Subject: Powered arm for our shoulder-level study

We are a rehabilitation research group. We need a bionic prosthetic arm for a volunteer who lost the left arm at the shoulder. We will build it and use it in our own experiments, two a year, and expect to open and adjust it often. Cost matters moderately.

It needs six motor-driven movements: raising the arm, turning the upper arm, bending the elbow, turning and bending the wrist, and grasping. The sound hand may swing the whole arm about a vertical axis. That swing should cover 150 degrees, in positions no more than 15 degrees apart, and hold against a 30 N sideways push at the hand.

We want 150 degrees of raising, 100 each way at the upper arm, 120 at the elbow and 25 each way at the wrist. The wrist should turn without an end stop. Raising to horizontal may take 7 s, and a full elbow bend 1.5 s. The hand must carry 1 kg at full reach. A charge should last 2 hours.

It must match the sound arm within 10 mm: 275 mm from shoulder to elbow and 315 mm from elbow to wrist. We will send a cast of the chest, which is about 175 mm front to back where the socket ends. Everything worn may weigh 6.5 kg. Elbow and forearm may be 90 mm wide, to pass a loose sleeve.

Commands come from six muscle signals on the skin: four on the chest, one on the deltoid and one on the back. The shoulder can also press forward, back and up. We tune the controls from a mains-powered computer while the arm is worn, so the wearer must be isolated from it. Whatever touches skin must come out for washing. Use is indoors and dry.

With power off the arm must hold its pose and load. Yet a helper must be able to open the hand, and raise or lower the arm, with no more than 100 N. One switch must stop every drive.

**Design reasoning**

**1. What 1 kg at full reach asks of each joint**

The load sits 275 + 315 + 79 = 669 mm from the lift axis: 9.81 × 0.67 = 6.6 N m. I allow 3.1 kg for the arm beyond the shoulder, centred 0.31 m out: 9.4 N m. The lift needs 16.0 N m.

At the elbow, 1 kg at 0.39 m gives 3.9 N m, and 1.8 kg of forearm and hand centred at 0.19 m gives 3.4 N m: 7.3 N m. The rotator sees the same when upper arm and bent forearm are both horizontal. These masses are estimates, to be weighed. Forearm and hand take 8.2 of the 9.4 N m, and the upper arm's bought drives the other 1.2. Its housings come on top, so the lift's load must be added up piece by piece.

**2. A swing that locks by a pin**

Weight puts no torque on a vertical axis, so it only has to lock. The 30 N push at 0.714 m makes 21.4 N m. A friction disc of 25 mm radius would need 21.4 / (0.025 × 0.3) = 2.9 kN of clamping, released at every move.

Instead a sprung 4 mm steel pin enters one of 15 holes at 26.5 mm radius. It takes 808 N, or 66 MPa in shear. Steps of 12.5 degrees leave 1.8 mm between holes. Two 6804 bearings, 21 mm apart, carry the tilt, and an O-ring damps the unlocked arm.

**3. A slow, self-locking shoulder**

A strain-wave drive like the elbow's, 60 mm across, gives 10 N m continuously against the 16.0 needed, and wants a lock as well. Lifting may be slow, so a worm suits it.

- The 26 mm gearmotor lies inside the arm tube. Torque: 0.027 × 103 × 0.7 × 30 × 0.31 = 18 N m. Speed: 8000 / 103 / 30 = 2.6 rpm, or 15.5 degrees/s at 12 V.
- The 18 mm worm has a 4.8 degree lead and holds while friction stays above about 0.08.
- Two elastic cords add about 2 × 35 N × 0.028 m = 2 N m at horizontal.

A rigid worm would trap people and could break in a fall. The bronze wheel therefore slips on its hub at 20 N m, above the motor's limit, which is set to its rated 18. Both stay over the 16.0 estimated. With the arm level and empty, and without counting the cords, a helper lowers it with (20 − 9.4) / 0.67 = 16 N and raises it with 44 N. Worm thrust is then 20 / 0.0225 = 0.89 kN, on bearings rated 2.9 kN.

**4. Turning the upper arm in a short length**

The rotator uses the flexspline, wave generator and flat motor of an older elbow drive, set along the arm. In the gear set only the internal gear is new: 108 teeth in printed resin. Resin should not hold the arm up, so eight long screws pass through brass sleeves in it and tie flange to body. Epoxy carries the torque: 12 N m at 29.8 mm is 403 N over about 2,300 mm², 0.18 MPa. A 40 × 51 × 5 crossed-roller bearing takes the bending.

The drive gives 7 N m continuously and 12 at peak. A back-lock holds it unpowered.

**5. A fast elbow inside its own joint**

A full bend in 1.5 s is 1.4 rad/s. At 7.3 N m that is 10.2 W. A worm at 0.31 efficiency would draw 33 W, more than the 30 W motor gives. A strain-wave set at about 0.7 draws 15 W.

Frameless motor, reverse-locking clutch and 100:1 gear share the elbow axis, between cheeks 63 mm apart. This leaves the forearm free for battery and boards. Rated torque is 0.14 × 100 × 0.7 = 10 N m. One cheek is driven; the other turns on a bronze bush.

**6. An endless wrist and motors in the palm**

Tendons from the forearm would wind up at an endlessly turning wrist. Both hand motors therefore sit in the palm, fed through a four-way slip ring, two ways each. A double-row bearing, 25 × 37 × 10, carries the hand.

With the wrist fully bent the load is 62 mm off the turning axis, 0.61 N m; with the hand's own weight it is about 0.8 N m, against 1 N m rated.

Each hand motor drives a small worm and wheel. A link makes thumb and first two fingers close together; the other two fingers have no joint of their own and ride along on wire cores. Both wheels slip at 7.5 N m.

**7. Socket, signals and wiring**

The socket is a 6 mm frame with a soft 4.35 mm liner that peels out. Over the chest the frame is cut away, and four snap electrodes ride on the stretched liner, so they stay on the skin when the frame tilts. On deltoid and back, two three-contact electrodes in the liner snap into amplifiers on the frame. Two force pads and a rocker give the remaining signals through the liner, which runs on over them as a 1.5 mm web: glued to the frame, they could only be wiped if they touched skin. Two 38 mm straps hold the socket.

The rotator's motor fills its centre, so the looms pass outside it in a slack loop and then run round the elbow's idler journal. Split grommets line the looms' holes in rotator and elbow neck.

The 11.1 V, 1.1 Ah pack holds 12.2 Wh: 2.0 hours at an estimated 6 W. Motor current limits total 11.4 A, under a 15 A fuse. The tuning jack is isolated by optocouplers.

**Making two a year**

- Socket frame, forearm shell, elbow covers and hand shells: printed nylon, which takes free curves, such as the cast's, without tooling. Walls are 6 mm at the socket, 2 mm at the forearm and 1.4 mm in the hand.
- Joints: turned and milled aluminium, with most bearing seats cut in one chucking with the bore, pilot or thread that must run true to them. Highly loaded pieces are 7075-T6, most others 6061-T6.
- Cheeks, thumb and link: laser-cut plate with machined holes.
- Liner and glove: pressed silicone. The liner and the glove's palm strip off a core; fingers and thumb are moulded round their metal.
- Worms: case-hardening steel, made here. Throated bronze wheels, motors, gear sets, bearings, clutches, slip ring, electrodes and battery are bought.

**Assembly and service**

1. Build the swing lock on its bracket; bolt it to the socket; fit liner, sensors and straps.
2. Fit wheel, clutch and guard to the post, and screw it to the swing table. Build worm and motor into the fork, slide on the tube, and pin the fork to the post.
3. Bond the ring gear, close the rotator and join it to the tube. Hook on the elastic cords.
4. Build the elbow and screw it on by its threaded collar.
5. Screw cheeks and frame together on a mandrel through both elbow bores, ream the dowel holes, and take them apart. Fit the boards to the frame, then screw and dowel the cheeks to it round the elbow. Add shell, wrist drive and battery.
6. Build the hand, couple it and plug in the leads.

One screw opens the battery hatch. The hand comes off on two screws under the rolled-back cuff, and the wrist drive on two more.

**Check against the brief**

- Six powered movements: met.
- Swing: met, 175 degrees in 12.5 degree steps; pin at 66 MPa under the 30 N push, where even annealed 42CrMo4 bears over 200 in shear. The socket's hold on the chest under that push is to be tested.
- Ranges: met, but the lift's is to be tested again with its gaiter. Lift −15 to 170, upper arm ±120, elbow 135, wrist ±30 degrees, wrist rotation endless.
- Speed: met by calculation at the pack's 11.1 V, 6.3 s to horizontal and 1.2 s for the elbow's full travel. Below about 10 V the lift takes over 7 s, so the pack's sag is to be tested.
- 1 kg at full reach: elbow (10 against 7.3 N m) and wrist (1 against 0.8) have margin. The lift's isn't shown, as its 16.0 against 18 lacks the upper arm's housings; stronger cords must make up any shortfall. The rotator's worst pose needs 7.3 N m against 7 continuous, so it can only make short moves there. Their length has to be worked out from the motor's heating and limited by the controller. To be tested.
- Two hours: 2.0 by estimate, without margin. To be tested; unless the draw proves lower, a larger pack is needed.
- Arm lengths: met, 275 and 315 mm.
- Socket fit: to be tested on the wearer.
- Mass: 5.75 kg by budget, met; to be weighed with gaiter and lead cover.
- Width: met, 79.3 mm over the shell's screw heads.
- Signals: met in number, six electrode channels, two pads and a rocker; their quality is to be tested.
- Washing: met. The liner comes out with all six electrodes, and runs unbroken over pads and rocker; their response through it is to be tested. Each strap comes off after two screws.
- Tuning isolation: to be tested.
- Holding unpowered: pin, worms, back-lock and clutch hold. With 1 kg at full reach the shoulder wheel must bear 16.0 N m plus the upper arm's housings, and it slips at 20. A ring that slips below that load would let the arm sink, so this is to be tested on each arm. Wrist rotation has only its reducer's friction; to be tested, and a back-lock added if it gives way.
- Release by hand: not shown yet, even for the empty arm. Raising it takes 44 N outstretched. With the elbow fully bent the hand is only 0.32 m from the lift axis: about (20 + 4) / 0.32 = 75 N. It is worse with the forearm bent square and turned sideways. Its 1.8 kg then hang 0.28 m out, which with the upper arm makes 6 N m, and the helper's best hold is the elbow: (20 + 6) / 0.28 = 93 N, or 86 N with the cords' 2 N m. A wheel that slips at 30 N m would take (30 + 6) / 0.28 = 129 N there. 93 N is too near the limit of 100 for estimated masses that lack the upper arm's housings, and slip torque varies from ring to ring. The ring's limits must be worked out from the weighed arm, and this is to be tested on each arm. Opening the hand takes about 75 N by estimate, to be tested.
- One switch: it cuts every drive; stopping time to be tested.
- Cost: not costed.

I accept these weak spots, save the open stops, the loose leads and the resin teeth. Grip is only about 22 N, 30 N at stall, which small palm motors allow. It holds 1 kg with friction over 9.81 / (2 × 22) = 0.22, which dry silicone exceeds. The shoulder's stops have no finger guard. At 30 mm from the axis they close with 18 / 0.03 = 600 N even at the motor's limit, so a stiff gaiter must shut the gap between fork and post. Its folds and its hold on both have to be worked out; its drag on the lift, and whether its folds leave 150 of the 185 degrees, are to be tested. The model that follows still lacks gaiter and lead cover, so both needs are missed, and the volunteer mustn't wear the arm before both are in. Only the elbow has a position sensor. Loose sensor leads can snag, and so can the looms' loop, which stands 89 mm off the upper arm's axis. Caught on a door handle they could pull the wearer over, so a stretch cover must hold them in. Its cut and its hold at both ends have to be worked out; the arm's free turning under it is to be tested. The resin teeth need a life test before release, and a metal ring if they fail.

design.py (build123d, millimetres) builds the pieces and their assembly, and ends with product, the parts list, where each made piece names the folder of its shop programs. Its other words: bodies: what moves as one, the first standing still; joins: how the copies of a body hold; joints: a tree, each at 0 in the pose drawn; stops: copies that meet at the end of a range; loops: pins that close a linkage; couples: gears, screws, belts and cables; springs: their two ends; cables: drawn only; order: each copy with the way it comes from, and how far; show: about six seconds of the product at work; stands: false if it is held, hung or bolted down; mounted: what a wall, door or bench holds; yearly: how many are made in a year; spec: the ratings, loads, sizes and flows of such a product; drives: what moves each axis; tools: tool points with their payload; unit: two parts of one bought reducer or screw; tolerances: datums, sizes and fits that matter, by piece. Part 1 of 5:

FILE: design.py
"""Six-motor myoelectric arm, left, worn on a chest socket: locking swing, shoulder lift, upper-arm rotator, elbow, wrist and hand."""
import functools
from bisect import bisect
from collections import namedtuple
from itertools import accumulate
from math import asin, atan2, copysign, cos, degrees, hypot, pi, radians, sin, sqrt, tan

from build123d import *


# ---------------------------------------------------------------- axes and pose
SHOULDER_HEIGHT = 200                      # lift axis above the socket's lower edge
SWING_BACK, TABLE_DROP = 45, 44            # swing axis behind the lift axis, swing table below it
SOCKET_OFFSET = 10                         # the socket stands back from the swing axis, so that the cord spools pass it at the lowest lift
WORM_CENTRES = 31.5                        # the arm's axis passes this far outside the lift axis
UPPER_ARM = 275                            # lift axis to elbow axis
ROTATOR_AT = 156                           # lift axis to the rotator's top face
FOREARM_BACK = 8                           # the forearm's axis lies behind the elbow axis
CUFF_AT, COLLAR_END, WRIST_AT = 255, 268, 315
THUMB_AXIS, KNUCKLE_AXIS = (48, -9), (90, 5)   # x, z in the hand
SWING, LIFT, ELBOW_BEND, WRIST_TURN, WRIST_BEND = 47.5, 77, 111, -10, 28
HAND_SET = 11                              # the hand's frame leans toward the palm
SWING_RANGE, LIFT_RANGE, ROTATOR_RANGE, ELBOW_RANGE, WRIST_RANGE, GRASP_RANGE = (-15, 160), (-15, 170), (-120, 120), (0, 135), (-30, 30), (0, 25)

# Each link's frame has X along the link and Y along its hinge; turned pieces are built along Z.
ALONG_X, ALONG_Y = Rot(0, 90, 0), Rot(-90, 0, 0)
FLIP = Rot(180, 0, 0)
SHOULDER = Pos(0, 0, SHOULDER_HEIGHT)
TABLE = SHOULDER * Pos(-SWING_BACK, 0, -TABLE_DROP)
BRACKET = TABLE * Rot(0, 0, 90 - SWING)    # X to the wearer's left, Y to the back
SOCKET = BRACKET * Pos(-SOCKET_OFFSET, 0, 0)
UPPER = SHOULDER * Rot(0, 90 - LIFT, 0) * Pos(0, 0, WORM_CENTRES)
ROTATOR = UPPER * Pos(ROTATOR_AT, 0, 0) * ALONG_X
ELBOW = UPPER * Pos(UPPER_ARM, 0, 0)
DRIVE = ELBOW * ALONG_Y
FOREARM = ELBOW * Rot(0, -ELBOW_BEND, 0)
OUTPUT = FOREARM * ALONG_Y
COLLAR = FOREARM * Pos(COLLAR_END, 0, -FOREARM_BACK) * ALONG_X
WRIST = FOREARM * Pos(WRIST_AT, 0, -FOREARM_BACK) * Rot(WRIST_TURN, 0, 0)
HAND = WRIST * Rot(0, WRIST_BEND + HAND_SET, 0)
THUMB = HAND * Pos(THUMB_AXIS[0], 0, THUMB_AXIS[1])
KNUCKLE = HAND * Pos(KNUCKLE_AXIS[0], 0, KNUCKLE_AXIS[1])

X, Y, Z = Vector(1, 0, 0), Vector(0, 1, 0), Vector(0, 0, 1)
CUT, KEEP = Mode.SUBTRACT, Mode.INTERSECT


# ---------------------------------------------------------------- sketches and bodies
def polar(radius, angle, centre=(0, 0)):
    return centre[0] + radius * cos(radians(angle)), centre[1] + radius * sin(radians(angle))


def across_x(x):
    """Sketch plane with (y, z) coordinates."""
    return Plane.YZ.offset(x)


def across_y(y):
    """Sketch plane with (x, z) coordinates; it extrudes toward -Y."""
    return Plane.XZ.offset(-y)


def across_z(z):
    return Plane.XY.offset(z)


def outline(plane, corners):
    """A closed outline; a third number rounds its corner."""
    with BuildSketch() as sketch:
        with BuildLine():
            Polyline([c[:2] for c in corners], close=True)
        make_face()
        for corner in corners:
            if len(corner) > 2:
                fillet(sketch.vertices().sort_by_distance((*corner[:2], 0))[0], corner[2])
    face = sketch.face()
    return plane * (face if face.normal_at().Z > 0 else -face)


def panel(plane, u0, u1, v0, v1, radius=0):
    return outline(plane, [(u, v, radius) if radius else (u, v) for u, v in ((u0, v0), (u1, v0), (u1, v1), (u0, v1))])


def disc(plane, d, at=(0, 0)):
    return plane * Pos(*at) * Face(Wire.make_circle(d / 2))


def lever(plane, *eyes):
    """Circles (u, v, radius), each joined to the next by its two tangents."""
    with BuildSketch() as sketch:
        for u, v, r in eyes:
            with Locations((u, v)):
                Circle(r)
        for (u0, v0, r0), (u1, v1, r1) in zip(eyes, eyes[1:]):
            heading, lean = degrees(atan2(v1 - v0, u1 - u0)), degrees(atan2(sqrt((u1 - u0) ** 2 + (v1 - v0) ** 2 - (r0 - r1) ** 2), r0 - r1))
            Polygon(polar(r0, heading - lean, (u0, v0)), polar(r1, heading - lean, (u1, v1)), polar(r1, heading + lean, (u1, v1)), polar(r0, heading + lean, (u0, v0)), align=None)
    return plane * sketch.face()


def sector(plane, radius, start, end):
    """The angle from start to end, out to radius at least."""
    return outline(plane, [(0, 0), *(polar(1.3 * radius, start + (end - start) * k / 4) for k in range(5))])


def oval(plane, u0, u1, v0, v1, n=2.0):
    """A closed curve in that box. n: 2 an ellipse, 3 full, 6 nearly square."""
    bulge = lambda c: copysign(abs(c) ** (2 / n), c)
    fine = [Vector((u0 + u1 + (u1 - u0) * bulge(sin(t))) / 2, (v0 + v1 - (v1 - v0) * bulge(cos(t))) / 2) for t in (k * pi / 200 for k in range(401))]
    run = [0, *accumulate((b - a).length for a, b in zip(fine, fine[1:]))]
    spots = [(bisect(run, s := run[-1] * k / 24) - 1, s) for k in range(24)]
    points = [plane.from_local_coords(fine[i] + (fine[i + 1] - fine[i]) * ((s - run[i]) / (run[i + 1] - run[i]))) for i, s in spots]
    return Wire([Edge.make_spline(points, periodic=True, parameters=list(range(25)))])


def smooth(rows, x):
    """The row at x, on curves that pass through the given rows and never overshoot them."""
    rates = [[(v - u) / (b[0] - a[0]) for u, v in zip(a, b)] for a, b in zip(rows, rows[1:])]
    slopes = [rates[0], *([2 * p * q / (p + q) if p * q > 0 else 0 for p, q in zip(a, b)] for a, b in zip(rates, rates[1:])), rates[-1]]
    k = min(max(bisect([r[0] for r in rows], x) - 1, 0), len(rows) - 2)
    h = rows[k + 1][0] - rows[k][0]
    t = (x - rows[k][0]) / h
    return [(1 + 2 * t) * (1 - t) ** 2 * a + t * (1 - t) ** 2 * h * p + t * t * (3 - 2 * t) * b + t * t * (t - 1) * h * q for a, b, p, q in zip(rows[k], rows[k + 1], slopes[k], slopes[k + 1])]


@functools.cache
def body(rows, wall=0.0, count=14):
    """A smooth solid along X through rows (x, y0, y1, z0, z1, n); with wall, the room inside it."""
    sections = []
    for k in range(count):
        x = rows[0][0] + (rows[-1][0] - rows[0][0]) * k / (count - 1)
        row, ahead = smooth(rows, x), smooth(rows, x + 1)
        sides = [row[i] + wall * hypot(1, ahead[i] - row[i]) * (1 if i % 2 else -1) for i in range(1, 5)]
        sections.append(oval(across_x(x), *sides, row[5]))
    return Solid.make_loft(sections)


@functools.cache
def digit(spine, y, length, rows):
    """A finger along the spine's (x, z) points, through rows (share of the length, half width, half thickness), with a round tip."""
    path = Edge.make_spline([Vector(x, y, z) for x, z in spine])
    tip = 1.15 * rows[-1][2]
    stations = [((length - tip) * k / 9, 1) for k in range(10)] + [(length - tip + tip * sin(radians(a)), cos(radians(a))) for a in (25, 47, 66, 80)]
    sections = []
    for s, share in stations:
        _, wide, thick = smooth(rows, min(s / (length - tip), 1))
        plane = Plane(path.position_at(s / path.length), x_dir=Y, z_dir=path.tangent_at(s / path.length))
        sections.append(oval(plane, -wide * share, wide * share, -thick * share, thick * share, 2.2))
    return Solid.make_loft(sections)


@functools.cache
def barrel(y, half, radius, n):
    """A solid of revolution about Y, centred at y."""
    turns = [radians(a) for a in (0, 4, 10, 20, 35, 55, 75, 90, 105, 125, 145, 160, 170, 176, 180)]
    rim = [Vector(-radius * abs(round(sin(t), 9)) ** (2 / n), y + half * copysign(abs(round(cos(t), 9)) ** (2 / n), cos(t)), 0) for t in turns]
    return Solid.revolve(Face(Wire([Edge.make_spline(rim, tangents=[-X, X]), Edge.make_line(rim[-1], rim[0])])), 360, Axis.Y)


def profile(*corners):
    """The (radius, z) outline of a turned piece; a third number chamfers its corner."""
    points = []
    for before, corner, after in zip(corners[-1:] + corners, corners, corners[1:] + corners):
        here = Vector(corner[:2])
        ends = [here + (Vector(other[:2]) - here).normalized() * corner[2] for other in (before, after)] if len(corner) > 2 else [here]
        points += [(round(p.X, 3), round(p.Y, 3)) for p in ends]
    return points


def tube(inside, outside, z0, z1):
    return outline(Plane.XZ, [(inside / 2, z0), (outside / 2, z0), (outside / 2, z1), (inside / 2, z1)])


def arc_slot(plane, radius, width, start, end):
    with BuildSketch() as sketch:
        SlotArc(CenterArc((0, 0), radius, start, end - start, mode=Mode.PRIVATE), width)
    return plane * sketch.face()


def site(rows, x, z, side):
    """A plane on the skin of a lofted body, at x and z on that side of Y; its Z points outward."""
    def point(x, z):
        _, y0, y1, z0, z1, n = smooth(rows, x)
        return Vector(x, (y0 + y1 + side * (y1 - y0) * (1 - abs((2 * z - z0 - z1) / (z1 - z0)) ** n) ** (1 / n)) / 2, z)
    here = point(x, z)
    along, up = point(x - 0.1, z) - here, point(x, z - 0.1) - here
    return Plane(here, x_dir=-along, z_dir=up.cross(along) * side)


# ---------------------------------------------------------------- holes
PITCH = {2: 0.4, 2.5: 0.45, 3: 0.5, 4: 0.7, 5: 0.8, 14: 1}
CLEARANCE = {2: 2.4, 2.5: 2.9, 3: 3.4, 4: 4.5, 5: 5.5}
CAP_HEAD = {2.5: 4.5, 3: 5.5, 4: 7, 5: 8.5}
LEAD_IN = 0.3
PIN_FIT = 0.02                             # the hole of a pressed m6 dowel is reamed this much under size
DRILL_POINT = 140
Hole = namedtuple("Hole", "at way d depth kind")


def circle_of(count, radius, z, start=0):
    return [(*polar(radius, start + 360 * k / count), z) for k in range(count)]


def holes(kind, points, way, d, depth):
    """kind: thru, flat (flat floor), seat (bored, flat floor), ream, tap (through), blind (tapped), sink (90 degrees). Seats and reamed holes have a lead-in."""
    return [Hole(Vector(p), way, d, depth, kind) for p in points]


def radial(kind, angles, radius, z, d, depth):
    return [Hole(Vector(*polar(radius, a), z), -Vector(polar(1, a)), d, depth, kind) for a in angles]


def clearance(points, way, thread, depth):
    return holes("thru", points, way, CLEARANCE[thread], depth)


def counterbored(points, way, thread, sunk, depth):
    return holes("flat", points, way, 2 * thread, sunk) + clearance([Vector(p) + way * sunk for p in points], way, thread, depth - sunk)


def countersunk(points, way, thread, depth):
    return holes("sink", points, way, 2.24 * thread, 1.12 * thread) + clearance(points, way, thread, depth)


def pilot_depth(hole):
    """How deep the tap drill goes in a blind thread."""
    return hole.depth + 1.6 * PITCH[hole.d]


def cut_holes(*lists):
    for kinds in (("flat", "seat", "sink"), ("thru", "ream", "tap", "blind")):
        tools = []
        for hole in (h for one in lists for h in one if h.kind in kinds):
            r, core = hole.d / 2, (hole.d - PITCH.get(hole.d, 0)) / 2
            if hole.kind == "sink":
                side = [(r, 0), (0, r)]
            elif hole.kind == "blind":
                side = [(r, 0), (r, hole.depth), (core, hole.depth), (core, pilot_depth(hole)), (0, pilot_depth(hole) + core / tan(radians(DRILL_POINT / 2)))]
            else:
                side = [*([(r + LEAD_IN, 0), (r, LEAD_IN)] if hole.kind in ("seat", "ream") else [(r, 0)]), (r, hole.depth), (0, hole.depth)]
            tools.append(Plane(hole.at, z_dir=hole.way) * Solid.revolve(Face(Wire.make_polygon([(u, 0, v) for u, v in [(0, 0), *side]])), 360, Axis.Z))
        if tools:
            add(tools, mode=CUT)


def seats(frame, list_of_holes, kind="thru", sunk=0):
    """Where the screws of these holes bear."""
    return [frame * Plane(h.at + h.way * sunk, z_dir=-h.way).location for h in list_of_holes if h.kind == kind]


def threads(list_of_holes):
    return [{"male": False, "d": h.d, "pitch": PITCH[h.d], "from": h.at, "to": h.at + h.way * h.depth} for h in list_of_holes if h.kind in ("tap", "blind")]


# ---------------------------------------------------------------- standard parts
def hexagon(plane, across_flats):
    return outline(plane, [polar(across_flats / sqrt(3), 60 * k) for k in range(6)])


@functools.cache
def make_screw(kind, d, length):
    """kind: cap (ISO 4762), button (ISO 7380), sunk (ISO 10642), set (ISO 4026) or tapping."""
    r = d / 2
    head = {"cap": [(CAP_HEAD.get(d, 0) / 2, 0), (CAP_HEAD.get(d, 0) / 2, d, 0.08 * d), (0, d)], "button": [(0.95 * d, 0), (0.95 * d, 0.1 * d), (0.8 * d, 0.33 * d), (0.42 * d, 0.55 * d), (0, 0.55 * d)],
            "tapping": [(0.95 * d, 0), (0.95 * d, 0.83 * d, 0.33 * d), (0, 0.83 * d)], "sunk": [(1.12 * d, 0), (0, 0)], "set": [(0, 0)]}[kind]
    top, key = head[-1][1], {"cap": 0.8, "set": 0.5}.get(kind, 0.62) * d
    with BuildPart() as screw:
        revolve(outline(Plane.XZ, profile((0, -length), (r, -length, (0.35 if kind == "tapping" else 0.11) * d), (r, -0.62 * d if kind == "sunk" else 0), *head)), Axis.Z)
        extrude(hexagon(across_z(top), key), -0.45 * d, mode=CUT)
    return screw.part


@functools.cache
def make_shoulder_screw(length):
    """4 mm ground shoulder, M3 thread, low head."""
    with BuildPart() as screw:
        revolve(outline(Plane.XZ, profile((0, -length - 3), (1.5, -length - 3, 0.3), (1.5, -length), (1.985, -length), (1.985, 0), (3.25, 0), (3.25, 2.5, 0.3), (0, 2.5))), Axis.Z)
        extrude(hexagon(across_z(2.5), 2.5), -1.6, mode=CUT)
    return screw.part


@functools.cache
def make_dowel(d, length):
    with BuildPart() as dowel:
        revolve(outline(Plane.XZ, profile((0, 0), (d / 2, 0, d / 10), (d / 2, length, d / 10), (0, length))), Axis.Z)
    return dowel.part


@functools.cache
def make_ring(inside, outside, width, edge=0.25):
    """One ring of a bearing, motor or sensor."""
    with BuildPart() as ring:
        revolve(outline(Plane.XZ, profile((inside / 2, 0, edge), (outside / 2, 0, edge), (outside / 2, width, edge), (inside / 2, width, edge))), Axis.Z)
    return ring.part


def make_shim(inside, outside, thickness):
    with BuildPart() as shim:
        revolve(tube(inside, outside, 0, thickness), Axis.Z)
    return shim.part


def make_tolerance_ring(hub, bore, width):
    """Its waves are squeezed between hub and bore; they are not drawn"""
    with BuildPart() as ring:
        revolve(tube(hub - 0.04, bore + 0.04, -width / 2, width / 2), Axis.Z)
    return ring.part


def make_inner_ring(bearing):
    bore, outside, width = bearing
    return make_ring(bore, bore + 0.32 * (outside - bore), width)


def make_outer_ring(bearing):
    bore, outside, width = bearing
    return make_ring(bore + 0.32 * (outside - bore) + 0.1, outside, width)


def make_clip(groove, outside, thickness):
    with BuildPart() as clip:
        revolve(tube(groove, outside, 0, thickness), Axis.Z)
        extrude(sector(Plane.XY, outside, -40, 40), thickness, mode=CUT)
    return clip.part


def make_lock_nut():
    with BuildPart() as nut:
        extrude(hexagon(Plane.XY, 8), 4.7)
        revolve(outline(Plane.XZ, profile((0, 4.7), (3.75, 4.7), (3.75, 6.2, 0.55), (0, 6.2))), Axis.Z)
        extrude(disc(Plane.XY, 5), 6.2, mode=CUT)
    return nut.part


def make_insert():
    with BuildPart() as insert:
        revolve(tube(3, 4, -4, 0), Axis.Z)
    return insert.part


def make_cable_bush(hole, bore, length):
    """A flanged rubber sleeve, slit along one side to go round its cable; it is squeezed into its hole."""
    with BuildPart() as bush:
        revolve(outline(Plane.XZ, profile((bore / 2, -length), (hole / 2 + 0.1, -length, 0.3), (hole / 2 + 0.1, 0), (hole / 2 + 0.9, 0), (hole / 2 + 0.9, 1, 0.3), (bore / 2, 1, 0.3))), Axis.Z)
    return bush.part


BEARING_6804, BEARING_3805, BEARING_6806, BEARING_688, BEARING_MR126, CROSSED_ROLLER = (20, 32, 7), (25, 37, 10), (30, 42, 7), (8, 16, 5), (6, 12, 4), (40, 51, 5)
# Each worm runs between two angular-contact bearings, face to face. Their outer rings slide into the bore, with 0.02 of end play:
# at the shoulder the cap's spigot is faced to suit, in the hand a shim under the motor is chosen for it.
BEARING_708, BEARING_718_6 = (8, 22, 7), (6, 13, 3.5)

# ---------------------------------------------------------------- worm gearing
# The wheels are throated. A gear cutter supplies them bored, since the hobbing machine here has no radial infeed. Each mesh is packed with synthetic worm grease.
Gearing = namedtuple("Gearing", "module teeth face worm_d thread_length backlash")
SHOULDER_GEARING = Gearing(1.5, 30, 12, 18, 28, 0.06)    # self-locking, lead angle 4.8 degrees
HAND_GEARING = Gearing(0.8, 25, 7, 10, 12, 0.04)         # self-locking, lead angle 4.6 degrees
PRESSURE_ANGLE, WHEEL_RIM = 20, 1.5                      # a wheel's rim stands so many modules over its pitch circle


def groove_width(gearing, radius):
    return pi * gearing.module / 2 + 2 * (radius - gearing.worm_d / 2) * tan(radians(PRESSURE_ANGLE))


def cut_worm_thread(gearing):
    lead, root, past = pi * gearing.module, gearing.worm_d / 2 - 1.25 * gearing.module, gearing.worm_d / 2 + 1.2 * gearing.module
    groove = Face(Wire.make_polygon([(r, 0, way * groove_width(gearing, r) / 2) for r, way in ((root, -1), (past, -1), (past, 1), (root, 1))]))
    turn = Solid.sweep(groove, Wire([Edge.make_helix(lead, lead, gearing.worm_d / 2)]), is_frenet=True)
    reach = int(gearing.thread_length / 2 / lead + 1.5)
    for k in range(-reach, reach):
        add(Pos(0, 0, k * lead) * turn, mode=CUT)


def wheel_radius(gearing, modules=0.0):
    """The pitch radius, and so many modules more."""
    return gearing.module * (gearing.teeth / 2 + modules)


def tooth_gap(gearing, z):
    """The gap that the worm rolls out at that level of the wheel; it lies on X."""
    pitch_r, worm_r, slope = wheel_radius(gearing), gearing.worm_d / 2, tan(radians(PRESSURE_ANGLE))
    reach = lambda modules: sqrt((worm_r + modules * gearing.module) ** 2 - z * z)
    thread = lambda side, h: side * (pi * gearing.module - groove_width(gearing, hypot(h, z)) + gearing.backlash) / 2 + gearing.module / 2 * atan2(z, h)

    def contact(side, h):
        r, out = hypot(h, z), worm_r - h
        touch = -out / (side * slope * h / r + gearing.module / 2 * z / r ** 2)
        return Vector(pitch_r + out, touch, z).rotate(Axis.Z, degrees((thread(side, h) - touch) / pitch_r))

    left, right = ([contact(side, reach(1) + (worm_r - WHEEL_RIM * gearing.module - reach(1)) * k / 4) for k in range(5)] for side in (-1, 1))
    feet = [Vector(pitch_r + worm_r - reach(1.25), thread(side, reach(1)), z) for side in (-1, 1)]
    return Wire([Edge.make_spline(left, parameters=list(range(5))), Edge.make_line(left[-1], right[-1]), Edge.make_spline(right[::-1], parameters=list(range(5))),
                 Edge.make_line(right[0], feet[1]), Edge.make_line(feet[1], feet[0]), Edge.make_line(feet[0], left[0])])


def wheel_blank(gearing, bore):
    """The half section of a worm wheel; its throat wraps round the worm."""
    throat = disc(Plane.XZ, gearing.worm_d - 2 * gearing.module, (wheel_radius(gearing) + gearing.worm_d / 2, 0))
    return (tube(bore, 2 * wheel_radius(gearing, WHEEL_RIM), -gearing.face / 2, gearing.face / 2) - throat).face()


def make_gearmotor(side, holes_in_face, shaft_d):
    """The case of a gearmotor with its face on z = 0 and its body toward +Z."""
    with BuildPart() as case:
        revolve(outline(Plane.XZ, profile((shaft_d / 2 + 0.05, side[0][1]), *side, (0, side[-1][1]), (0, 8), (shaft_d / 2 + 0.05, 8))), Axis.Z)
        cut_holes(holes_in_face)
    return case.part


def make_tang_shaft(d, reach, tang, tang_length):
    """A gearmotor's output: it reaches toward -Z and ends in two flats."""
    with BuildPart() as shaft:
        extrude(disc(across_z(-reach), d), reach + 7.95)
        for way in (1, -1):
            extrude(panel(across_z(-reach), -d, d, way * (tang / 2 - 0.04), way * d), tang_length, mode=CUT)
    return shaft.part


SOCKET_EDGE = TABLE_DROP - SHOULDER_HEIGHT
SOCKET_SEAT, SOCKET_WALL, LINER_WALL, LINER_GAP, LINER_GRIP, LINER_BRIM, SOCKET_SECTIONS = -48, 6, 4.5, 0.15, 0.3, 5, 24
SOCKET_ROWS = tuple((x, -deep, deep, 2 * SOCKET_EDGE - top, top, 3) for x, deep, top in ((-191, 98, 135), (-120, 94, 125), (-85, 82, 110), (-62, 62, 82), (SOCKET_SEAT, 44, 45)))
SADDLE_EDGE = -134                         # the padded roof from here to the rocker bears the weight
SOCKET_TRIM, LINER_TRIM = ([(-184 - brim, SOCKET_EDGE + LINER_BRIM - brim, 30 + brim), (-30, SOCKET_EDGE + LINER_BRIM - brim), (-30, 150), (SADDLE_EDGE - brim, 150), (SADDLE_EDGE - 4 - brim, 92 + 0.6 * brim, 35 - brim), (-184 - brim, 66 + 0.6 * brim, 18 + brim)]
                           for brim in (0, LINER_BRIM))
# The frame is cut away over the chest. There the four snap electrodes ride on the stretched liner, which keeps them on the skin when the frame tilts.
CHEST_WINDOW = [(-143, -24, 12), (-97, -24, 12), (-97, 77, 10), (-122, 77, 14), (-143, 40, 20)]
SNAP_SITES = [site(SOCKET_ROWS, x, z, -1).offset(-SOCKET_WALL - LINER_GAP) for x, z in ((-112, 61), (-117, 39), (-119, 17), (-119, -5))]
AMPLIFIER_SITES = [site(SOCKET_ROWS, -112, z, -1) for z in (96, -108, -77, -46)]
ELECTRODE_SITES = [site(SOCKET_ROWS, x, z, 1) for x, z in ((-95, 10), (-120, -72))]    # deltoid and back
CONTACT_SITES = [s.offset(-SOCKET_WALL - LINER_GAP) for s in ELECTRODE_SITES]           # their electrodes, in the liner
FORCE_PAD_SITES = [site(SOCKET_ROWS, -80, 62, side) for side in (-1, 1)]
# The rocker stands in a blister over the tip of the shoulder, which bears no weight: its key lies 2.5 behind the liner's web, and only a shrug reaches it.
ROCKER_SITE = site(SOCKET_ROWS, -76, smooth(SOCKET_ROWS, -76)[4] - 0.3, 1)
ROCKER_RELIEF, BLISTER_HEIGHT, BLISTER_WALL = (38, 36), 11, 3.5
PAD_HEIGHT, SENSOR_REACH, CONTACT_PROUD = 1.5, 13, 3      # every skin contact stands so far proud of the liner
LINER_WEB, FORCE_PAD_REACH = 1.5, 9.5      # the liner runs on over force pads and rocker as a web, so that nothing glued to the frame touches skin
# Behind each contact of the electrodes on deltoid and back a stud snaps into the amplifier: its bead catches behind the socket's lip
CONTACTS_X, SNAP_STUD = (-8, 0, 8), profile((0, 0), (1.4, 0), (1.4, 1.1), (1.9, 1.1, 0.2), (1.9, 2.3, 0.4), (0, 2.3))
SNAP_SOCKET = profile((0, 0), (1.5, 0), (1.5, 1), (2, 1), (2, 2.5), (0, 2.5))
ELECTRODE, SNAP_ELECTRODE, SNAP_HEIGHT, FORCE_PAD_D, ROCKER = (27, 18), (20, 10), 3, 20, (26, 16)
# The chest strap holds the socket's foot. The cross strap holds its top, and slants down to pass under the sound arm: it pulls 113 N with the arm out and 1 kg in the hand.
STRAP_WIDTH, STRAP_THICKNESS, STRAP_RADIUS, CROSS_STRAP_RADIUS, STRAP_BEND_AT, STRAP_SCREW_X = 38, 2, 106, 96, -230, -164
STRAPS = [(Pos(STRAP_SCREW_X, 0, level) * Rot(0, -slant, 0) * Pos(-STRAP_SCREW_X, 0, 0), radius) for level, slant, radius in ((-108, 0, STRAP_RADIUS), (44, 23, CROSS_STRAP_RADIUS))]
STRAP_ENDS, STRAP_TAIL, BUCKLE, BUCKLE_BAR_R = (-196, -142), 60, (-212, -188, -152), 2       # the fold in the buckle and the back end; the buckle's mouth, waist and foot
STRAP_CLAMP, STRAP_CLAMP_SCREWS = (24, 3), (-9, 9)
LEAD_EYE, LEAD_EYE_D, LEAD_EYE_THICKNESS = (-64, 72, -15), 10, 5      # the sensor leads are laced to an eye at each side; the lacing is not drawn
BRACKET_LEG, BRACKET_WALL, BRACKET_WIDTH, BRACKET_TOP, BRACKET_BACK = 90, 8, 52, -29.5, SOCKET_SEAT - SOCKET_OFFSET
BRACKET_BOLTS, BACKING = [(y, z) for y in (-18, 18) for z in (-56, -96)], (52, 58, 5)
BACKING_MIDDLE, BACKING_X = -76, SOCKET_SEAT - SOCKET_WALL


def patch(plane, size, margin, radius):
    w, h = size
    return panel(plane, -w / 2 - margin, w / 2 + margin, -h / 2 - margin, h / 2 + margin, radius)


def sensor_windows(gap):
    """Through the frame, for electrodes, force pads and rocker; the last two kinds go on into the liner, down to its web."""
    return [*(patch(s.offset(5), ELECTRODE, gap, 3) for s in ELECTRODE_SITES), *(disc(s.offset(5), FORCE_PAD_D + 2 * gap) for s in FORCE_PAD_SITES),
            patch(ROCKER_SITE.offset(BLISTER_HEIGHT - BLISTER_WALL), ROCKER_RELIEF, 0, 12)]


def make_socket_frame():
    with BuildPart() as frame:
        extrude(patch(ROCKER_SITE.offset(BLISTER_HEIGHT), ROCKER_RELIEF, BLISTER_WALL, 12 + BLISTER_WALL), -22)
        fillet(frame.faces().sort_by(Axis(ROCKER_SITE.origin, ROCKER_SITE.z_dir))[-1].edges(), 4.5)
        add(body(SOCKET_ROWS, 0, SOCKET_SECTIONS))
        for place in AMPLIFIER_SITES + ELECTRODE_SITES:
            extrude(patch(place.offset(PAD_HEIGHT), ELECTRODE, 4, 6), -10)
        for place in FORCE_PAD_SITES:
            extrude(disc(place.offset(PAD_HEIGHT), FORCE_PAD_D + 8), -10)
        for place, radius in STRAPS:
            extrude(place * panel(across_y(radius), STRAP_SCREW_X - 14, STRAP_SCREW_X + 14, -17, 17, 6), 2 * radius)
        x, y, z = LEAD_EYE
        for side in (-1, 1):
            extrude(lever(across_x(x), (side * (y - 24), z, 13), (side * y, z, LEAD_EYE_D / 2 + 4)), LEAD_EYE_THICKNESS / 2, both=True)
            extrude(disc(across_x(x), LEAD_EYE_D, (side * y, z)), LEAD_EYE_THICKNESS / 2, both=True, mode=CUT)
        add(body(SOCKET_ROWS, SOCKET_WALL, SOCKET_SECTIONS).split(across_x(BACKING_X), Keep.BOTTOM), mode=CUT)
        extrude(outline(across_y(120), SOCKET_TRIM), 240, mode=KEEP)
        extrude(outline(across_y(0), CHEST_WINDOW), 120, mode=CUT)
        for window in (*sensor_windows(0.2), patch(ROCKER_SITE.offset(BLISTER_HEIGHT), ROCKER, 0.2, 3)):
            extrude(window, -28, mode=CUT)
        cut_holes(clearance([(SOCKET_SEAT, *p) for p in BRACKET_BOLTS], -X, 5, SOCKET_WALL),
                  *(holes("thru", [at(place, STRAP_SCREW_X, side * radius, up) for place, radius in STRAPS for up in ups], -Y * side, 3.3, 14.6) for side, ups in ((-1, [0]), (1, STRAP_CLAMP_SCREWS))))
    return frame.part


def liner_form(wall):
    return body(SOCKET_ROWS, SOCKET_WALL + wall, SOCKET_SECTIONS).split(across_x(BACKING_X - BACKING[2] - wall), Keep.BOTTOM)


def liner_bounds():
    """All that lies within the liner's trim line, outside the wearer and outside the sensors."""
    with BuildPart() as bounds:
        extrude(outline(across_y(120), LINER_TRIM), 240)
        add(liner_form(LINER_WALL), mode=CUT)
        for place in SNAP_SITES + CONTACT_SITES:
            extrude(patch(place.offset(5), SNAP_ELECTRODE, -LINER_GRIP, 4), -28, mode=CUT)
        with BuildPart(mode=CUT):
            for window in sensor_windows(-LINER_GRIP)[len(ELECTRODE_SITES):]:
                extrude(window, -28)
            add(liner_form(LINER_WALL - LINER_WEB), mode=CUT)
    return bounds.part


def make_liner():
    """The soft inner socket; its brim stands past the frame's edge all round. It carries all six electrodes, is stretched over the force pads, and peels out for washing."""
    with BuildPart() as liner:
        add(liner_form(LINER_GAP))
        add(liner_bounds(), mode=KEEP)
    return liner.part


def make_amplifier(height):
    with BuildPart() as amplifier:
        extrude(patch(Plane.XY, ELECTRODE, 3, 5), height)
        chamfer(amplifier.edges().group_by(Axis.Z)[-1], 1.2)
    return amplifier.part


def make_electrode():
    """A cased amplifier; through the frame it snaps onto the back of the electrode in the liner."""
    face = SNAP_HEIGHT - LINER_GAP - SOCKET_WALL - PAD_HEIGHT
    with BuildPart() as electrode:
        add(make_amplifier(4))
        extrude(patch(Plane.XY, ELECTRODE, 0, 3), face)
        add([Pos(x, 0, face) * make_turned(SNAP_SOCKET) for x in CONTACTS_X], mode=CUT)
    return electrode.part


def make_snap_electrode(contacts=(-6, 6), d=8):
    """Domed contacts on a carrier that buttons into the liner; a lead's clip or an amplifier snaps onto its back."""
    face = LINER_GAP - LINER_WALL
    with BuildPart() as electrode:
        extrude(patch(Plane.XY, SNAP_ELECTRODE, 3, 7), SNAP_HEIGHT)
        fillet(electrode.edges().group_by(Axis.Z)[-1], 1.5)
        extrude(patch(Plane.XY, SNAP_ELECTRODE, 0, 4), face)
        extrude(patch(across_z(face), SNAP_ELECTRODE, 2, 6), -1)
        for x in contacts:
            extrude(disc(across_z(face), d, (x, 0)), -CONTACT_PROUD)
        fillet(electrode.edges().group_by(Axis.Z)[0], 1.8)
    return electrode.part


def make_contact_electrode():
    """Three domed contacts, with a beaded stud behind each."""
    with BuildPart() as electrode:
        add(make_snap_electrode(CONTACTS_X, 6))
        add([Pos(x, 0, SNAP_HEIGHT) * make_turned(SNAP_STUD) for x in CONTACTS_X])
    return electrode.part


def make_force_pad():
    with BuildPart() as pad:
        revolve(outline(Plane.XZ, profile((0, -FORCE_PAD_REACH), (FORCE_PAD_D / 2, -FORCE_PAD_REACH, 0.5), (FORCE_PAD_D / 2, 0), (FORCE_PAD_D / 2 + 3, 0), (FORCE_PAD_D / 2 + 3, 2, 0.8), (0, 2))), Axis.Z)
    return pad.part


def make_rocker():
    """Its key faces the tip of the shoulder."""
    with BuildPart() as rocker:
        extrude(patch(Plane.XY, ROCKER, 3, 5), 2.5)
        extrude(patch(Plane.XY, ROCKER, 0, 3), -SENSOR_REACH)
        extrude(outline(across_y(5), [(-10, -SENSOR_REACH), (-10, -SENSOR_REACH - 4), (0, -SENSOR_REACH - 2), (10, -SENSOR_REACH - 4), (10, -SENSOR_REACH)]), 10)
    return rocker.part


def make_strap(chest):
    """Its front end turns back round the buckle's bar, and is pulled tight by the tail."""
    outer, fold = chest + STRAP_THICKNESS, STRAP_ENDS[0]
    with BuildPart() as strap:
        for centre, radius, start in (((STRAP_BEND_AT, 0), chest, 90), ((fold, -outer - BUCKLE_BAR_R), BUCKLE_BAR_R, -90)):
            revolve(Pos(*centre) * Rot(0, 0, start) * tube(2 * radius, 2 * (radius + STRAP_THICKNESS), -STRAP_WIDTH / 2, STRAP_WIDTH / 2), Axis((*centre, 0), Z), 180)
        for side, end in zip((-1, 1), STRAP_ENDS):
            extrude(panel(Plane.XY, STRAP_BEND_AT, end, side * chest, side * outer), STRAP_WIDTH / 2, both=True)
        extrude(panel(Plane.XY, fold - STRAP_TAIL, fold, -outer - 2 * BUCKLE_BAR_R, -outer - 2 * BUCKLE_BAR_R - STRAP_THICKNESS), STRAP_WIDTH / 2, both=True)
        cut_holes(clearance([(STRAP_SCREW_X, outer, z) for z in STRAP_CLAMP_SCREWS], -Y, 4, STRAP_THICKNESS))
    return strap.part


def make_strap_clamp():
    """It squeezes the strap's back end onto the frame, over the whole width."""
    long, thick = STRAP_CLAMP
    with BuildPart() as clamp:
        extrude(panel(Plane.XY, -long / 2, long / 2, -STRAP_WIDTH / 2, STRAP_WIDTH / 2, 4), thick)
        cut_holes(clearance([(0, y, 0) for y in STRAP_CLAMP_SCREWS], Z, 4, thick))
    return clamp.part


def make_buckle():
    """Both halves, latched: the ladder lock on the strap, and the catch on the frame."""
    (mouth, waist, foot), fold, half = BUCKLE, STRAP_ENDS[0], STRAP_WIDTH / 2
    bar, loop = -STRAP_RADIUS - STRAP_THICKNESS - BUCKLE_BAR_R, BUCKLE_BAR_R + STRAP_THICKNESS
    with BuildPart() as buckle:
        extrude(panel(across_y(-STRAP_RADIUS), waist - 3, foot, -12, 12, 2.5), STRAP_THICKNESS + 0.8)
        extrude(panel(across_y(-STRAP_RADIUS), waist - 3, waist + 17, -half, half, 2.5), 2 * loop)
        extrude(panel(across_y(bar + loop + 2), mouth, waist, -half - 4, half + 4, 3), 2 * loop + 4)
        extrude(panel(across_y(bar), mouth + 4, fold + loop + 0.5, -half - 0.2, half + 0.2), loop + 2, both=True, mode=CUT)
        for side in (-1, 1):
            extrude(panel(Plane.XY, mouth, fold, bar + side * (BUCKLE_BAR_R + 0.2), bar + side * (loop - 0.2)), half + 0.2, both=True, mode=CUT)
            extrude(disc(across_y(bar), 12, (waist + 7.5, side * (half + 3))), loop, both=True, mode=CUT)
        extrude(disc(Plane.XY, 2 * BUCKLE_BAR_R, (fold, bar)), half + 1, both=True)
        cut_holes(clearance([(STRAP_SCREW_X, -STRAP_RADIUS, 0)], -Y, 4, loop))
    return buckle.part


BACKING_HOLES = countersunk([(BACKING_X - BACKING[2], *p) for p in BRACKET_BOLTS], X, 5, BACKING[2])


def make_backing_plate():
    wide, high, thick = BACKING
    with BuildPart() as plate:
        extrude(panel(across_x(BACKING_X), -wide / 2, wide / 2, BACKING_MIDDLE - high / 2, BACKING_MIDDLE + high / 2, 8), -thick)
        cut_holes(BACKING_HOLES)
    return plate.part


# ---------------------------------------------------------------- A0
LOCK_D, LOCK_TOP, TABLE_THICKNESS = 64, -9.5, 9
LOCK_PIN_R, LOCK_STEP, LOCK_LIFT, SWING_STOP_R, LOCK_SCREW_R, POST_SCREW_R = 26.5, 12.5, 5, 21, 25, 16
STOP_PIN_D, STOP_SLOT, SWING_SLOT_DEPTH, ROTATOR_SLOT_DEPTH = 4, 4.4, 5, 3.5      # a stop pin is pressed in until it is flush with the far face
LOCK_PIN_AT = (-LOCK_PIN_R, 0)
# Here the cord ends in an elastic loop that is hooked under a peg: stretched by 45%, it pulls 28 N against the spring's 15
LOCK_EYE, LOCK_CORD, LOCK_LOOP = -42, 20, 26
LOCK_PEG, LOCK_PEG_LENGTH = (BRACKET_BACK + BRACKET_WALL, 0, -99), 8
SWING_FOOT, LOCK_PILOT_R = BRACKET_TOP - BRACKET_WALL, 18.5
SWING_BEARINGS = (LOCK_TOP - 7, SWING_FOOT)
# The outer rings are pressed in. The inner rings slide on the spindle, and its screw clamps them on a spacer, so that no clamping force passes the balls:
# the lower outer ring stands clear of its shoulder, and the spindle ends short of the cap.
SHOULDER_RELIEF, SPINDLE_END, SWING_SEAT_R = 0.2, SWING_FOOT + 0.5, 15.99
DRAG_RING, DRAG_RING_AT, DRAG_GROOVE = (22, 3.5), (LOCK_TOP + SWING_FOOT) / 2, 4.6      # an O-ring rubs on the spacer, so that the unlocked arm doesn't fly round
BRACKET_HOLES = (clearance(circle_of(4, LOCK_SCREW_R, BRACKET_TOP - BRACKET_WALL, 45), Z, 4, BRACKET_WALL), clearance([(BRACKET_BACK + BRACKET_WALL, *p) for p in BRACKET_BOLTS], -X, 5, BRACKET_WALL),
                 holes("thru", [(*LOCK_PIN_AT, BRACKET_TOP)], -Z, 3.3, BRACKET_WALL), holes("tap", [LOCK_PEG], -X, 3, BRACKET_WALL))
LOCK_RING = profile((SWING_SEAT_R, LOCK_TOP, 0.4), (LOCK_D / 2, LOCK_TOP, 0.8), (LOCK_D / 2, BRACKET_TOP, 0.8), (LOCK_PILOT_R, BRACKET_TOP), (LOCK_PILOT_R, SWING_FOOT, 0.5), (SWING_SEAT_R, SWING_FOOT, 0.4),
                    (SWING_SEAT_R, SWING_FOOT + 7 + SHOULDER_RELIEF), (14, SWING_FOOT + 7 + SHOULDER_RELIEF),
                    *((r, DRAG_RING_AT + side * DRAG_GROOVE / 2) for side in (-1, 1) for r in (14, DRAG_RING[0] / 2 + DRAG_RING[1] - 0.15)[::-side]), (14, LOCK_TOP - 7), (SWING_SEAT_R, LOCK_TOP - 7))
LOCK_RING_HOLES = (holes("blind", circle_of(4, LOCK_SCREW_R, BRACKET_TOP, 45), Z, 4, 10) + holes("flat", [(*LOCK_PIN_AT, BRACKET_TOP)], Z, 7, 15)
                   + holes("ream", [(*LOCK_PIN_AT, LOCK_TOP - 5)], Z, 4, 5))
SWING_TABLE = profile((0, 2), (6.98, 2, 0.4), (6.98, 0), (LOCK_D / 2, 0, 0.8), (LOCK_D / 2, -TABLE_THICKNESS, 0.5), (11.5, -TABLE_THICKNESS), (11.5, LOCK_TOP), (9.995, LOCK_TOP), (9.995, SPINDLE_END, 0.5), (0, SPINDLE_END))
SWING_TABLE_HOLES = (holes("ream", [(*polar(LOCK_PIN_R, 270 - SWING_RANGE[0] - LOCK_STEP * k), -TABLE_THICKNESS) for k in range(15)], Z, 4, TABLE_THICKNESS)
                     + holes("tap", circle_of(4, POST_SCREW_R, -TABLE_THICKNESS, 45), Z, 4, TABLE_THICKNESS) + holes("blind", [(0, 0, SPINDLE_END)], Z, 5, 11)
                     + holes("ream", [(SWING_STOP_R, 0, -TABLE_THICKNESS)], Z, STOP_PIN_D - PIN_FIT, TABLE_THICKNESS))
BEARING_SPACER = profile((10.05, SWING_FOOT + 7), (11.5, SWING_FOOT + 7, 0.3), (11.5, SWING_BEARINGS[0], 0.3), (10.05, SWING_BEARINGS[0]))
SPINDLE_CAP = profile((2.75, 0), (11.5, 0, 0.3), (11.5, -3, 0.5), (2.75, -3))
LOCK_PIN = profile((0, -5), (1.97, -5, 0.6), (1.97, -14.5), (3.4, -14.5, 0.3), (3.4, -16.5), (2.3, -16.5), (2.3, BRACKET_TOP + LOCK_LIFT), (1.5, BRACKET_TOP + LOCK_LIFT), (1.5, -45, 0.3), (0, -45))
LOCK_PIN_EYE = holes("thru", [(0, -1.5, LOCK_EYE)], Y, 1.3, 3)
LOCK_SPRING = dict(wire=0.7, outer=6.4, active_coils=6, free_length=16, fitted_length=13)


def stop_slot(plane, radius, start, end):
    """An arc whose ends meet the stop pin at those angles."""
    play = degrees((STOP_SLOT - STOP_PIN_D) / 2 / radius)
    return arc_slot(plane, radius, STOP_SLOT, start + play, end - play)


def make_bracket():
    """It is narrower than the lock ring, so that saddle and cord spool pass it as the arm hangs back."""
    half = BRACKET_WIDTH / 2
    with BuildPart() as bracket:
        extrude(disc(across_z(BRACKET_TOP), LOCK_D), -BRACKET_WALL)
        extrude(panel(across_z(BRACKET_TOP), 0, LOCK_D, -half, half), -BRACKET_WALL, mode=KEEP)
        extrude(panel(across_z(BRACKET_TOP), BRACKET_BACK, 0, -half, half), -BRACKET_WALL)
        extrude(panel(across_z(BRACKET_TOP), BRACKET_BACK, BRACKET_BACK + BRACKET_WALL, -half, half), -BRACKET_LEG)
        extrude(disc(across_z(BRACKET_TOP), 2 * LOCK_PILOT_R + 0.1), -BRACKET_WALL, mode=CUT)
        cut_holes(*BRACKET_HOLES)
    return bracket.part


def make_turned(corners, *lists_of_holes):
    with BuildPart() as piece:
        revolve(outline(Plane.XZ, corners), Axis.Z)
        cut_holes(*lists_of_holes)
    return piece.part


def make_lock_ring():
    with BuildPart() as ring:
        revolve(outline(Plane.XZ, LOCK_RING), Axis.Z)
        extrude(stop_slot(across_z(LOCK_TOP), SWING_STOP_R, *(end - 90 for end in SWING_RANGE)), -SWING_SLOT_DEPTH, mode=CUT)
        cut_holes(LOCK_RING_HOLES)
    return ring.part


def make_swing_table():
    return make_turned(SWING_TABLE, SWING_TABLE_HOLES)


def make_drag_ring():
    bore, cord = DRAG_RING
    with BuildPart() as ring:
        Torus((bore + cord) / 2, cord / 2)
    return ring.part


def make_bearing_spacer():
    return make_turned(BEARING_SPACER)


def make_spindle_cap():
    return make_turned(SPINDLE_CAP)


def make_lock_pin():
    return make_turned(LOCK_PIN, LOCK_PIN_EYE)


def make_lock_spring():
    with BuildPart() as spring:
        revolve(tube(LOCK_SPRING["outer"] - 2 * LOCK_SPRING["wire"], LOCK_SPRING["outer"], 0, LOCK_SPRING["fitted_length"]), Axis.Z)
    return spring.part


# ---------------------------------------------------------------- A1
POST_HEAD, POST_HALF, FOOT_HALF, FOOT_TOP, FOOT_BACK = 16.5, 12, 24, -33, -65
SPACER_D, SPACER_THICKNESS, GUARD_WALL, GUARD_GAP, GUARD_TAB, GUARD_SCREW_Z = 31, 2, 1.3, 0.35, 2, -5
POST_SLOT = SHOULDER_GEARING.face + 2 * SPACER_THICKNESS + 0.1
# The wheel sits on its hub on a tolerance ring, which slips at 20 N m: over the motor's limit of 18, and at a third of what the worm's bearings bear.
# So 15 to 45 N on the outstretched hand lower the dead arm or back it off a stop, and a fall does not reach the teeth
LIFT_HUB_D, LIFT_WHEEL_BORE, LIFT_RING_WIDTH, LIFT_HUB_HALF = 26, 28, 11, SHOULDER_GEARING.face / 2
LIFT_HUB = profile((4, -LIFT_HUB_HALF), (LIFT_HUB_D / 2, -LIFT_HUB_HALF, 0.4), (LIFT_HUB_D / 2, LIFT_HUB_HALF, 0.4), (4, LIFT_HUB_HALF))
WHEEL_PINS = circle_of(3, 8.5, -LIFT_HUB_HALF, 30)
HORN_THICKNESS, HORN_SCREWS, HORN_EYE = 5, ((-44, -38.5), (-12, -38.5)), (0, 28)
POST_SCREWS = counterbored([(x - SWING_BACK, y, FOOT_TOP) for x, y, _ in circle_of(4, POST_SCREW_R, 0, 45)], -Z, 4, 4.5, FOOT_TOP + TABLE_DROP)
POST_HOLES = (POST_SCREWS + holes("seat", [(-SWING_BACK, 0, -TABLE_DROP)], Z, 14, 2.5) + holes("ream", [(0, POST_HALF, 0)], -Y, 8, 2 * POST_HALF)
              + holes("ream", [(x, POST_HALF, -y) for x, y, _ in WHEEL_PINS], -Y, 4 - PIN_FIT, 2 * POST_HALF)
              + [h for side in (-1, 1) for h in holes("blind", [(x, side * FOOT_HALF, z) for x, z in HORN_SCREWS], -Y * side, 4, 8.5)])
LIFT_HUB_HOLES = holes("ream", WHEEL_PINS, Z, 4 - PIN_FIT, SHOULDER_GEARING.face)
HORN_HOLES = clearance([(*p, HORN_THICKNESS) for p in HORN_SCREWS], -Z, 4, HORN_THICKNESS) + holes("tap", [(*HORN_EYE, HORN_THICKNESS)], -Z, 4, HORN_THICKNESS)
CORD_SPOOL = profile((2.25, 0), (6.5, 0, 0.3), (6.5, 1.7), (3.5, 1.7), (3.5, 8.3), (6.5, 8.3), (6.5, 10, 0.3), (2.25, 10))
CORD_D, CORD_Y = 5, FOOT_HALF + HORN_THICKNESS + 5
TUBE_D, TUBE_WALL, TUBE_START, TUBE_END = 35, 2, 28, ROTATOR_AT - 14
FORK_TAIL, FORK_HALF, FORK_GAP, FORK_FLOOR, FORK_RIB, FORK_TOP, SPIGOT_END, SPIGOT_D = -26, 18, POST_HALF + 1, -14, -18.5, 17.5, 58, 31.96
WORM_BEARINGS, END_PLAY, CAP_THICKNESS, MOUNT_AT, MOUNT_LENGTH = (-24, 17), 0.02, 4, 30, 9
TUBE_SCREWS = (MOUNT_AT + MOUNT_LENGTH / 2, TUBE_END - 9)
# At each end two pins stand in close slots of the tube; they clock it and carry the rotator's torque. Those of the fork also key the motor mount.
KEY_D, KEY_LENGTH, KEY_SLOT, KEY_FOOT, KEY_FLOOR, TUBE_KEYS = 4, 6, 4.03, 11.4, 11, (TUBE_SCREWS[0], TUBE_END - 5)
WORM_CAP_POINTS = [(y, z) for y in (-12, 12) for z in (-9.5, 9.5)]
FORK_SECTION = [(-FORK_HALF, FORK_FLOOR), (FORK_HALF, FORK_FLOOR), (FORK_HALF, FORK_TOP, 9), (-FORK_HALF, FORK_TOP, 9)]
FORK_HOLES = (holes("seat", [(FORK_TAIL, 0, 0)], X, BEARING_708[1] + 0.01, 50) + holes("seat", [(SPIGOT_END, 0, 0)], -X, 26, SPIGOT_END - MOUNT_AT) + holes("thru", [(MOUNT_AT, 0, 0)], -X, 17, 6)
              + holes("blind", [(FORK_TAIL, *p) for p in WORM_CAP_POINTS], X, 3, 7.5) + holes("ream", [(0, FORK_HALF, -WORM_CENTRES)], -Y, 11, 2 * FORK_HALF)
              + holes("sink", [(0, -FORK_HALF, -WORM_CENTRES)], Y, 11 + 2 * LEAD_IN, 5.5 + LEAD_IN) + clearance([(TUBE_SCREWS[0], 16, 0)], -Y, 4, 32))
FORK_KEY_HOLES = [h for side in (-1, 1) for h in holes("ream", [(TUBE_KEYS[0], 0, side * SPIGOT_D / 2)], -Z * side, KEY_D - PIN_FIT, 4)]
WORM_CAP_HOLES = clearance([(FORK_TAIL - CAP_THICKNESS, *p) for p in WORM_CAP_POINTS], X, 3, CAP_THICKNESS) + holes("tap", [(FORK_TAIL - CAP_THICKNESS, 0, GUARD_SCREW_Z)], X, 3, CAP_THICKNESS + 0.5)
GUARD_HOLES = clearance([(FORK_TAIL - CAP_THICKNESS - GUARD_TAB, 0, GUARD_SCREW_Z)], X, 3, GUARD_TAB)
SHOULDER_WORM = profile((0, -24), (4.004, -24, 0.4), (4.004, -17), (5.75, -17), (5.75, -14), (10.5, -14), (10.5, 14), (5.75, 14), (5.75, 17), (4.004, 17), (4.004, 23.7), (3.95, 24), (3.95, 30.5, 0.4), (0, 30.5))
LIFT_TANG = 3
PIVOT_BUSH = profile((4, -1, 0.3), (7.5, -1), (7.5, 0), (5.51, 0), (5.51, FORK_HALF - POST_HALF - 0.1, 0.4), (4, FORK_HALF - POST_HALF - 0.1))
CLIP_AT = FORK_HALF + 1.1
PIVOT_PIN = profile((0, -22), (3.98, -22, 0.5), (3.98, -CLIP_AT - 0.75), (3, -CLIP_AT - 0.75), (3, -CLIP_AT), (3.98, -CLIP_AT), (3.98, CLIP_AT), (3, CLIP_AT), (3, CLIP_AT + 0.75), (3.98, CLIP_AT + 0.75), (3.98, 22, 0.5), (0, 22))
MOTOR_MOUNT = profile((5.5, 0), (12.97, 0, 0.5), (12.97, MOUNT_LENGTH, 0.3), (5.5, MOUNT_LENGTH, 0.3))
LIFT_MOTOR_POINTS = circle_of(4, 9.4, 0, 45)
MOTOR_MOUNT_HOLES = counterbored(LIFT_MOTOR_POINTS, Z, 2.5, 3, MOUNT_LENGTH) + radial("tap", (90, 270), 12.97, MOUNT_LENGTH / 2, 4, 8)
LIFT_MOTOR = ((5.48, -1.5), (5.48, 0), (12.9, 0, 0.4), (12.9, 33), (12.5, 33), (12.5, 76, 0.8))
LIFT_MOTOR_HOLES = holes("blind", LIFT_MOTOR_POINTS, Z, 2.5, 5)
LEAD_HOLE_AT, LEAD_HOLE_ANGLE, LEAD_HOLE_D = 119.5, 300, 7      # a motor's plug passes
SADDLES, SADDLE_WIDTH, SADDLE_TOP, SADDLE_UNDER, BOARD_SCREW_Y = (70, 110), 8, 21.5, -22.5, 12
SADDLE_DOG, SADDLE_THREAD = (2.5, 1.2), 4.8       # ISO 4028 M4 x 6: the dog stands in the tube, and its shoulder clamps
TUBE_SEATS = holes("seat", [(0, 0, TUBE_START)], Z, 32, SPIGOT_END - TUBE_START + 0.5) + holes("seat", [(0, 0, TUBE_END)], -Z, 32, 18.5)
LEAD_HOLE = radial("thru", [LEAD_HOLE_ANGLE], TUBE_D / 2, LEAD_HOLE_AT, LEAD_HOLE_D, 3)
TUBE_HOLES = [h for z in TUBE_SCREWS for h in radial("thru", (90, 270), TUBE_D / 2, z, 4.5, 2.5)] + [h for z in SADDLES for h in radial("thru", [0], TUBE_D / 2, z, SADDLE_DOG[0] + 0.1, 3)] + LEAD_HOLE

SADDLE_HOLES = ([h for side in (-1, 1) for h in holes("tap", [(0, side * (CORD_Y - 5), 0)], -Y * side, 4, 12)] + holes("tap", [(0, 0, SADDLE_UNDER)], Z, 4, 5.5)
                + holes("blind", [(0, y, SADDLE_TOP) for y in (-BOARD_SCREW_Y, BOARD_SCREW_Y)], -Z, 2.5, 5.5))
BOARD_THICKNESS, BOARD_CORNER = 1.6, 2
JUMPER_BOARD = (64, 140, 17)                # its ends along the arm, and half its width
JUMPER_POINTS = [(x, y) for x in SADDLES for y in (-BOARD_SCREW_Y, BOARD_SCREW_Y)]
SENSOR_SOCKETS = [(x, y) for y in (-12, -5.5, 1) for x in (80.5, 90, 99.5)]      # six electrodes, two force pads, the rocker
PLUG, PLUGS = (13, 7.5, 6), (Pos(101, -31, 40), Pos(104, -33, 28), Pos(122, -31, 5) * Rot(0, -90, 0))      # in-line plugs of the extension leads
JUMPER_SOCKETS = {"lift": (119.5, -8), "rotator": (119.5, 2), "motors": (127.5, 0), "signals": (135.5, 0)}


def on_fork(lift, x, z):
    """Where a point of the fork lies on the post, at that lift."""
    return polar(x, lift - 90, polar(WORM_CENTRES + z, lift))
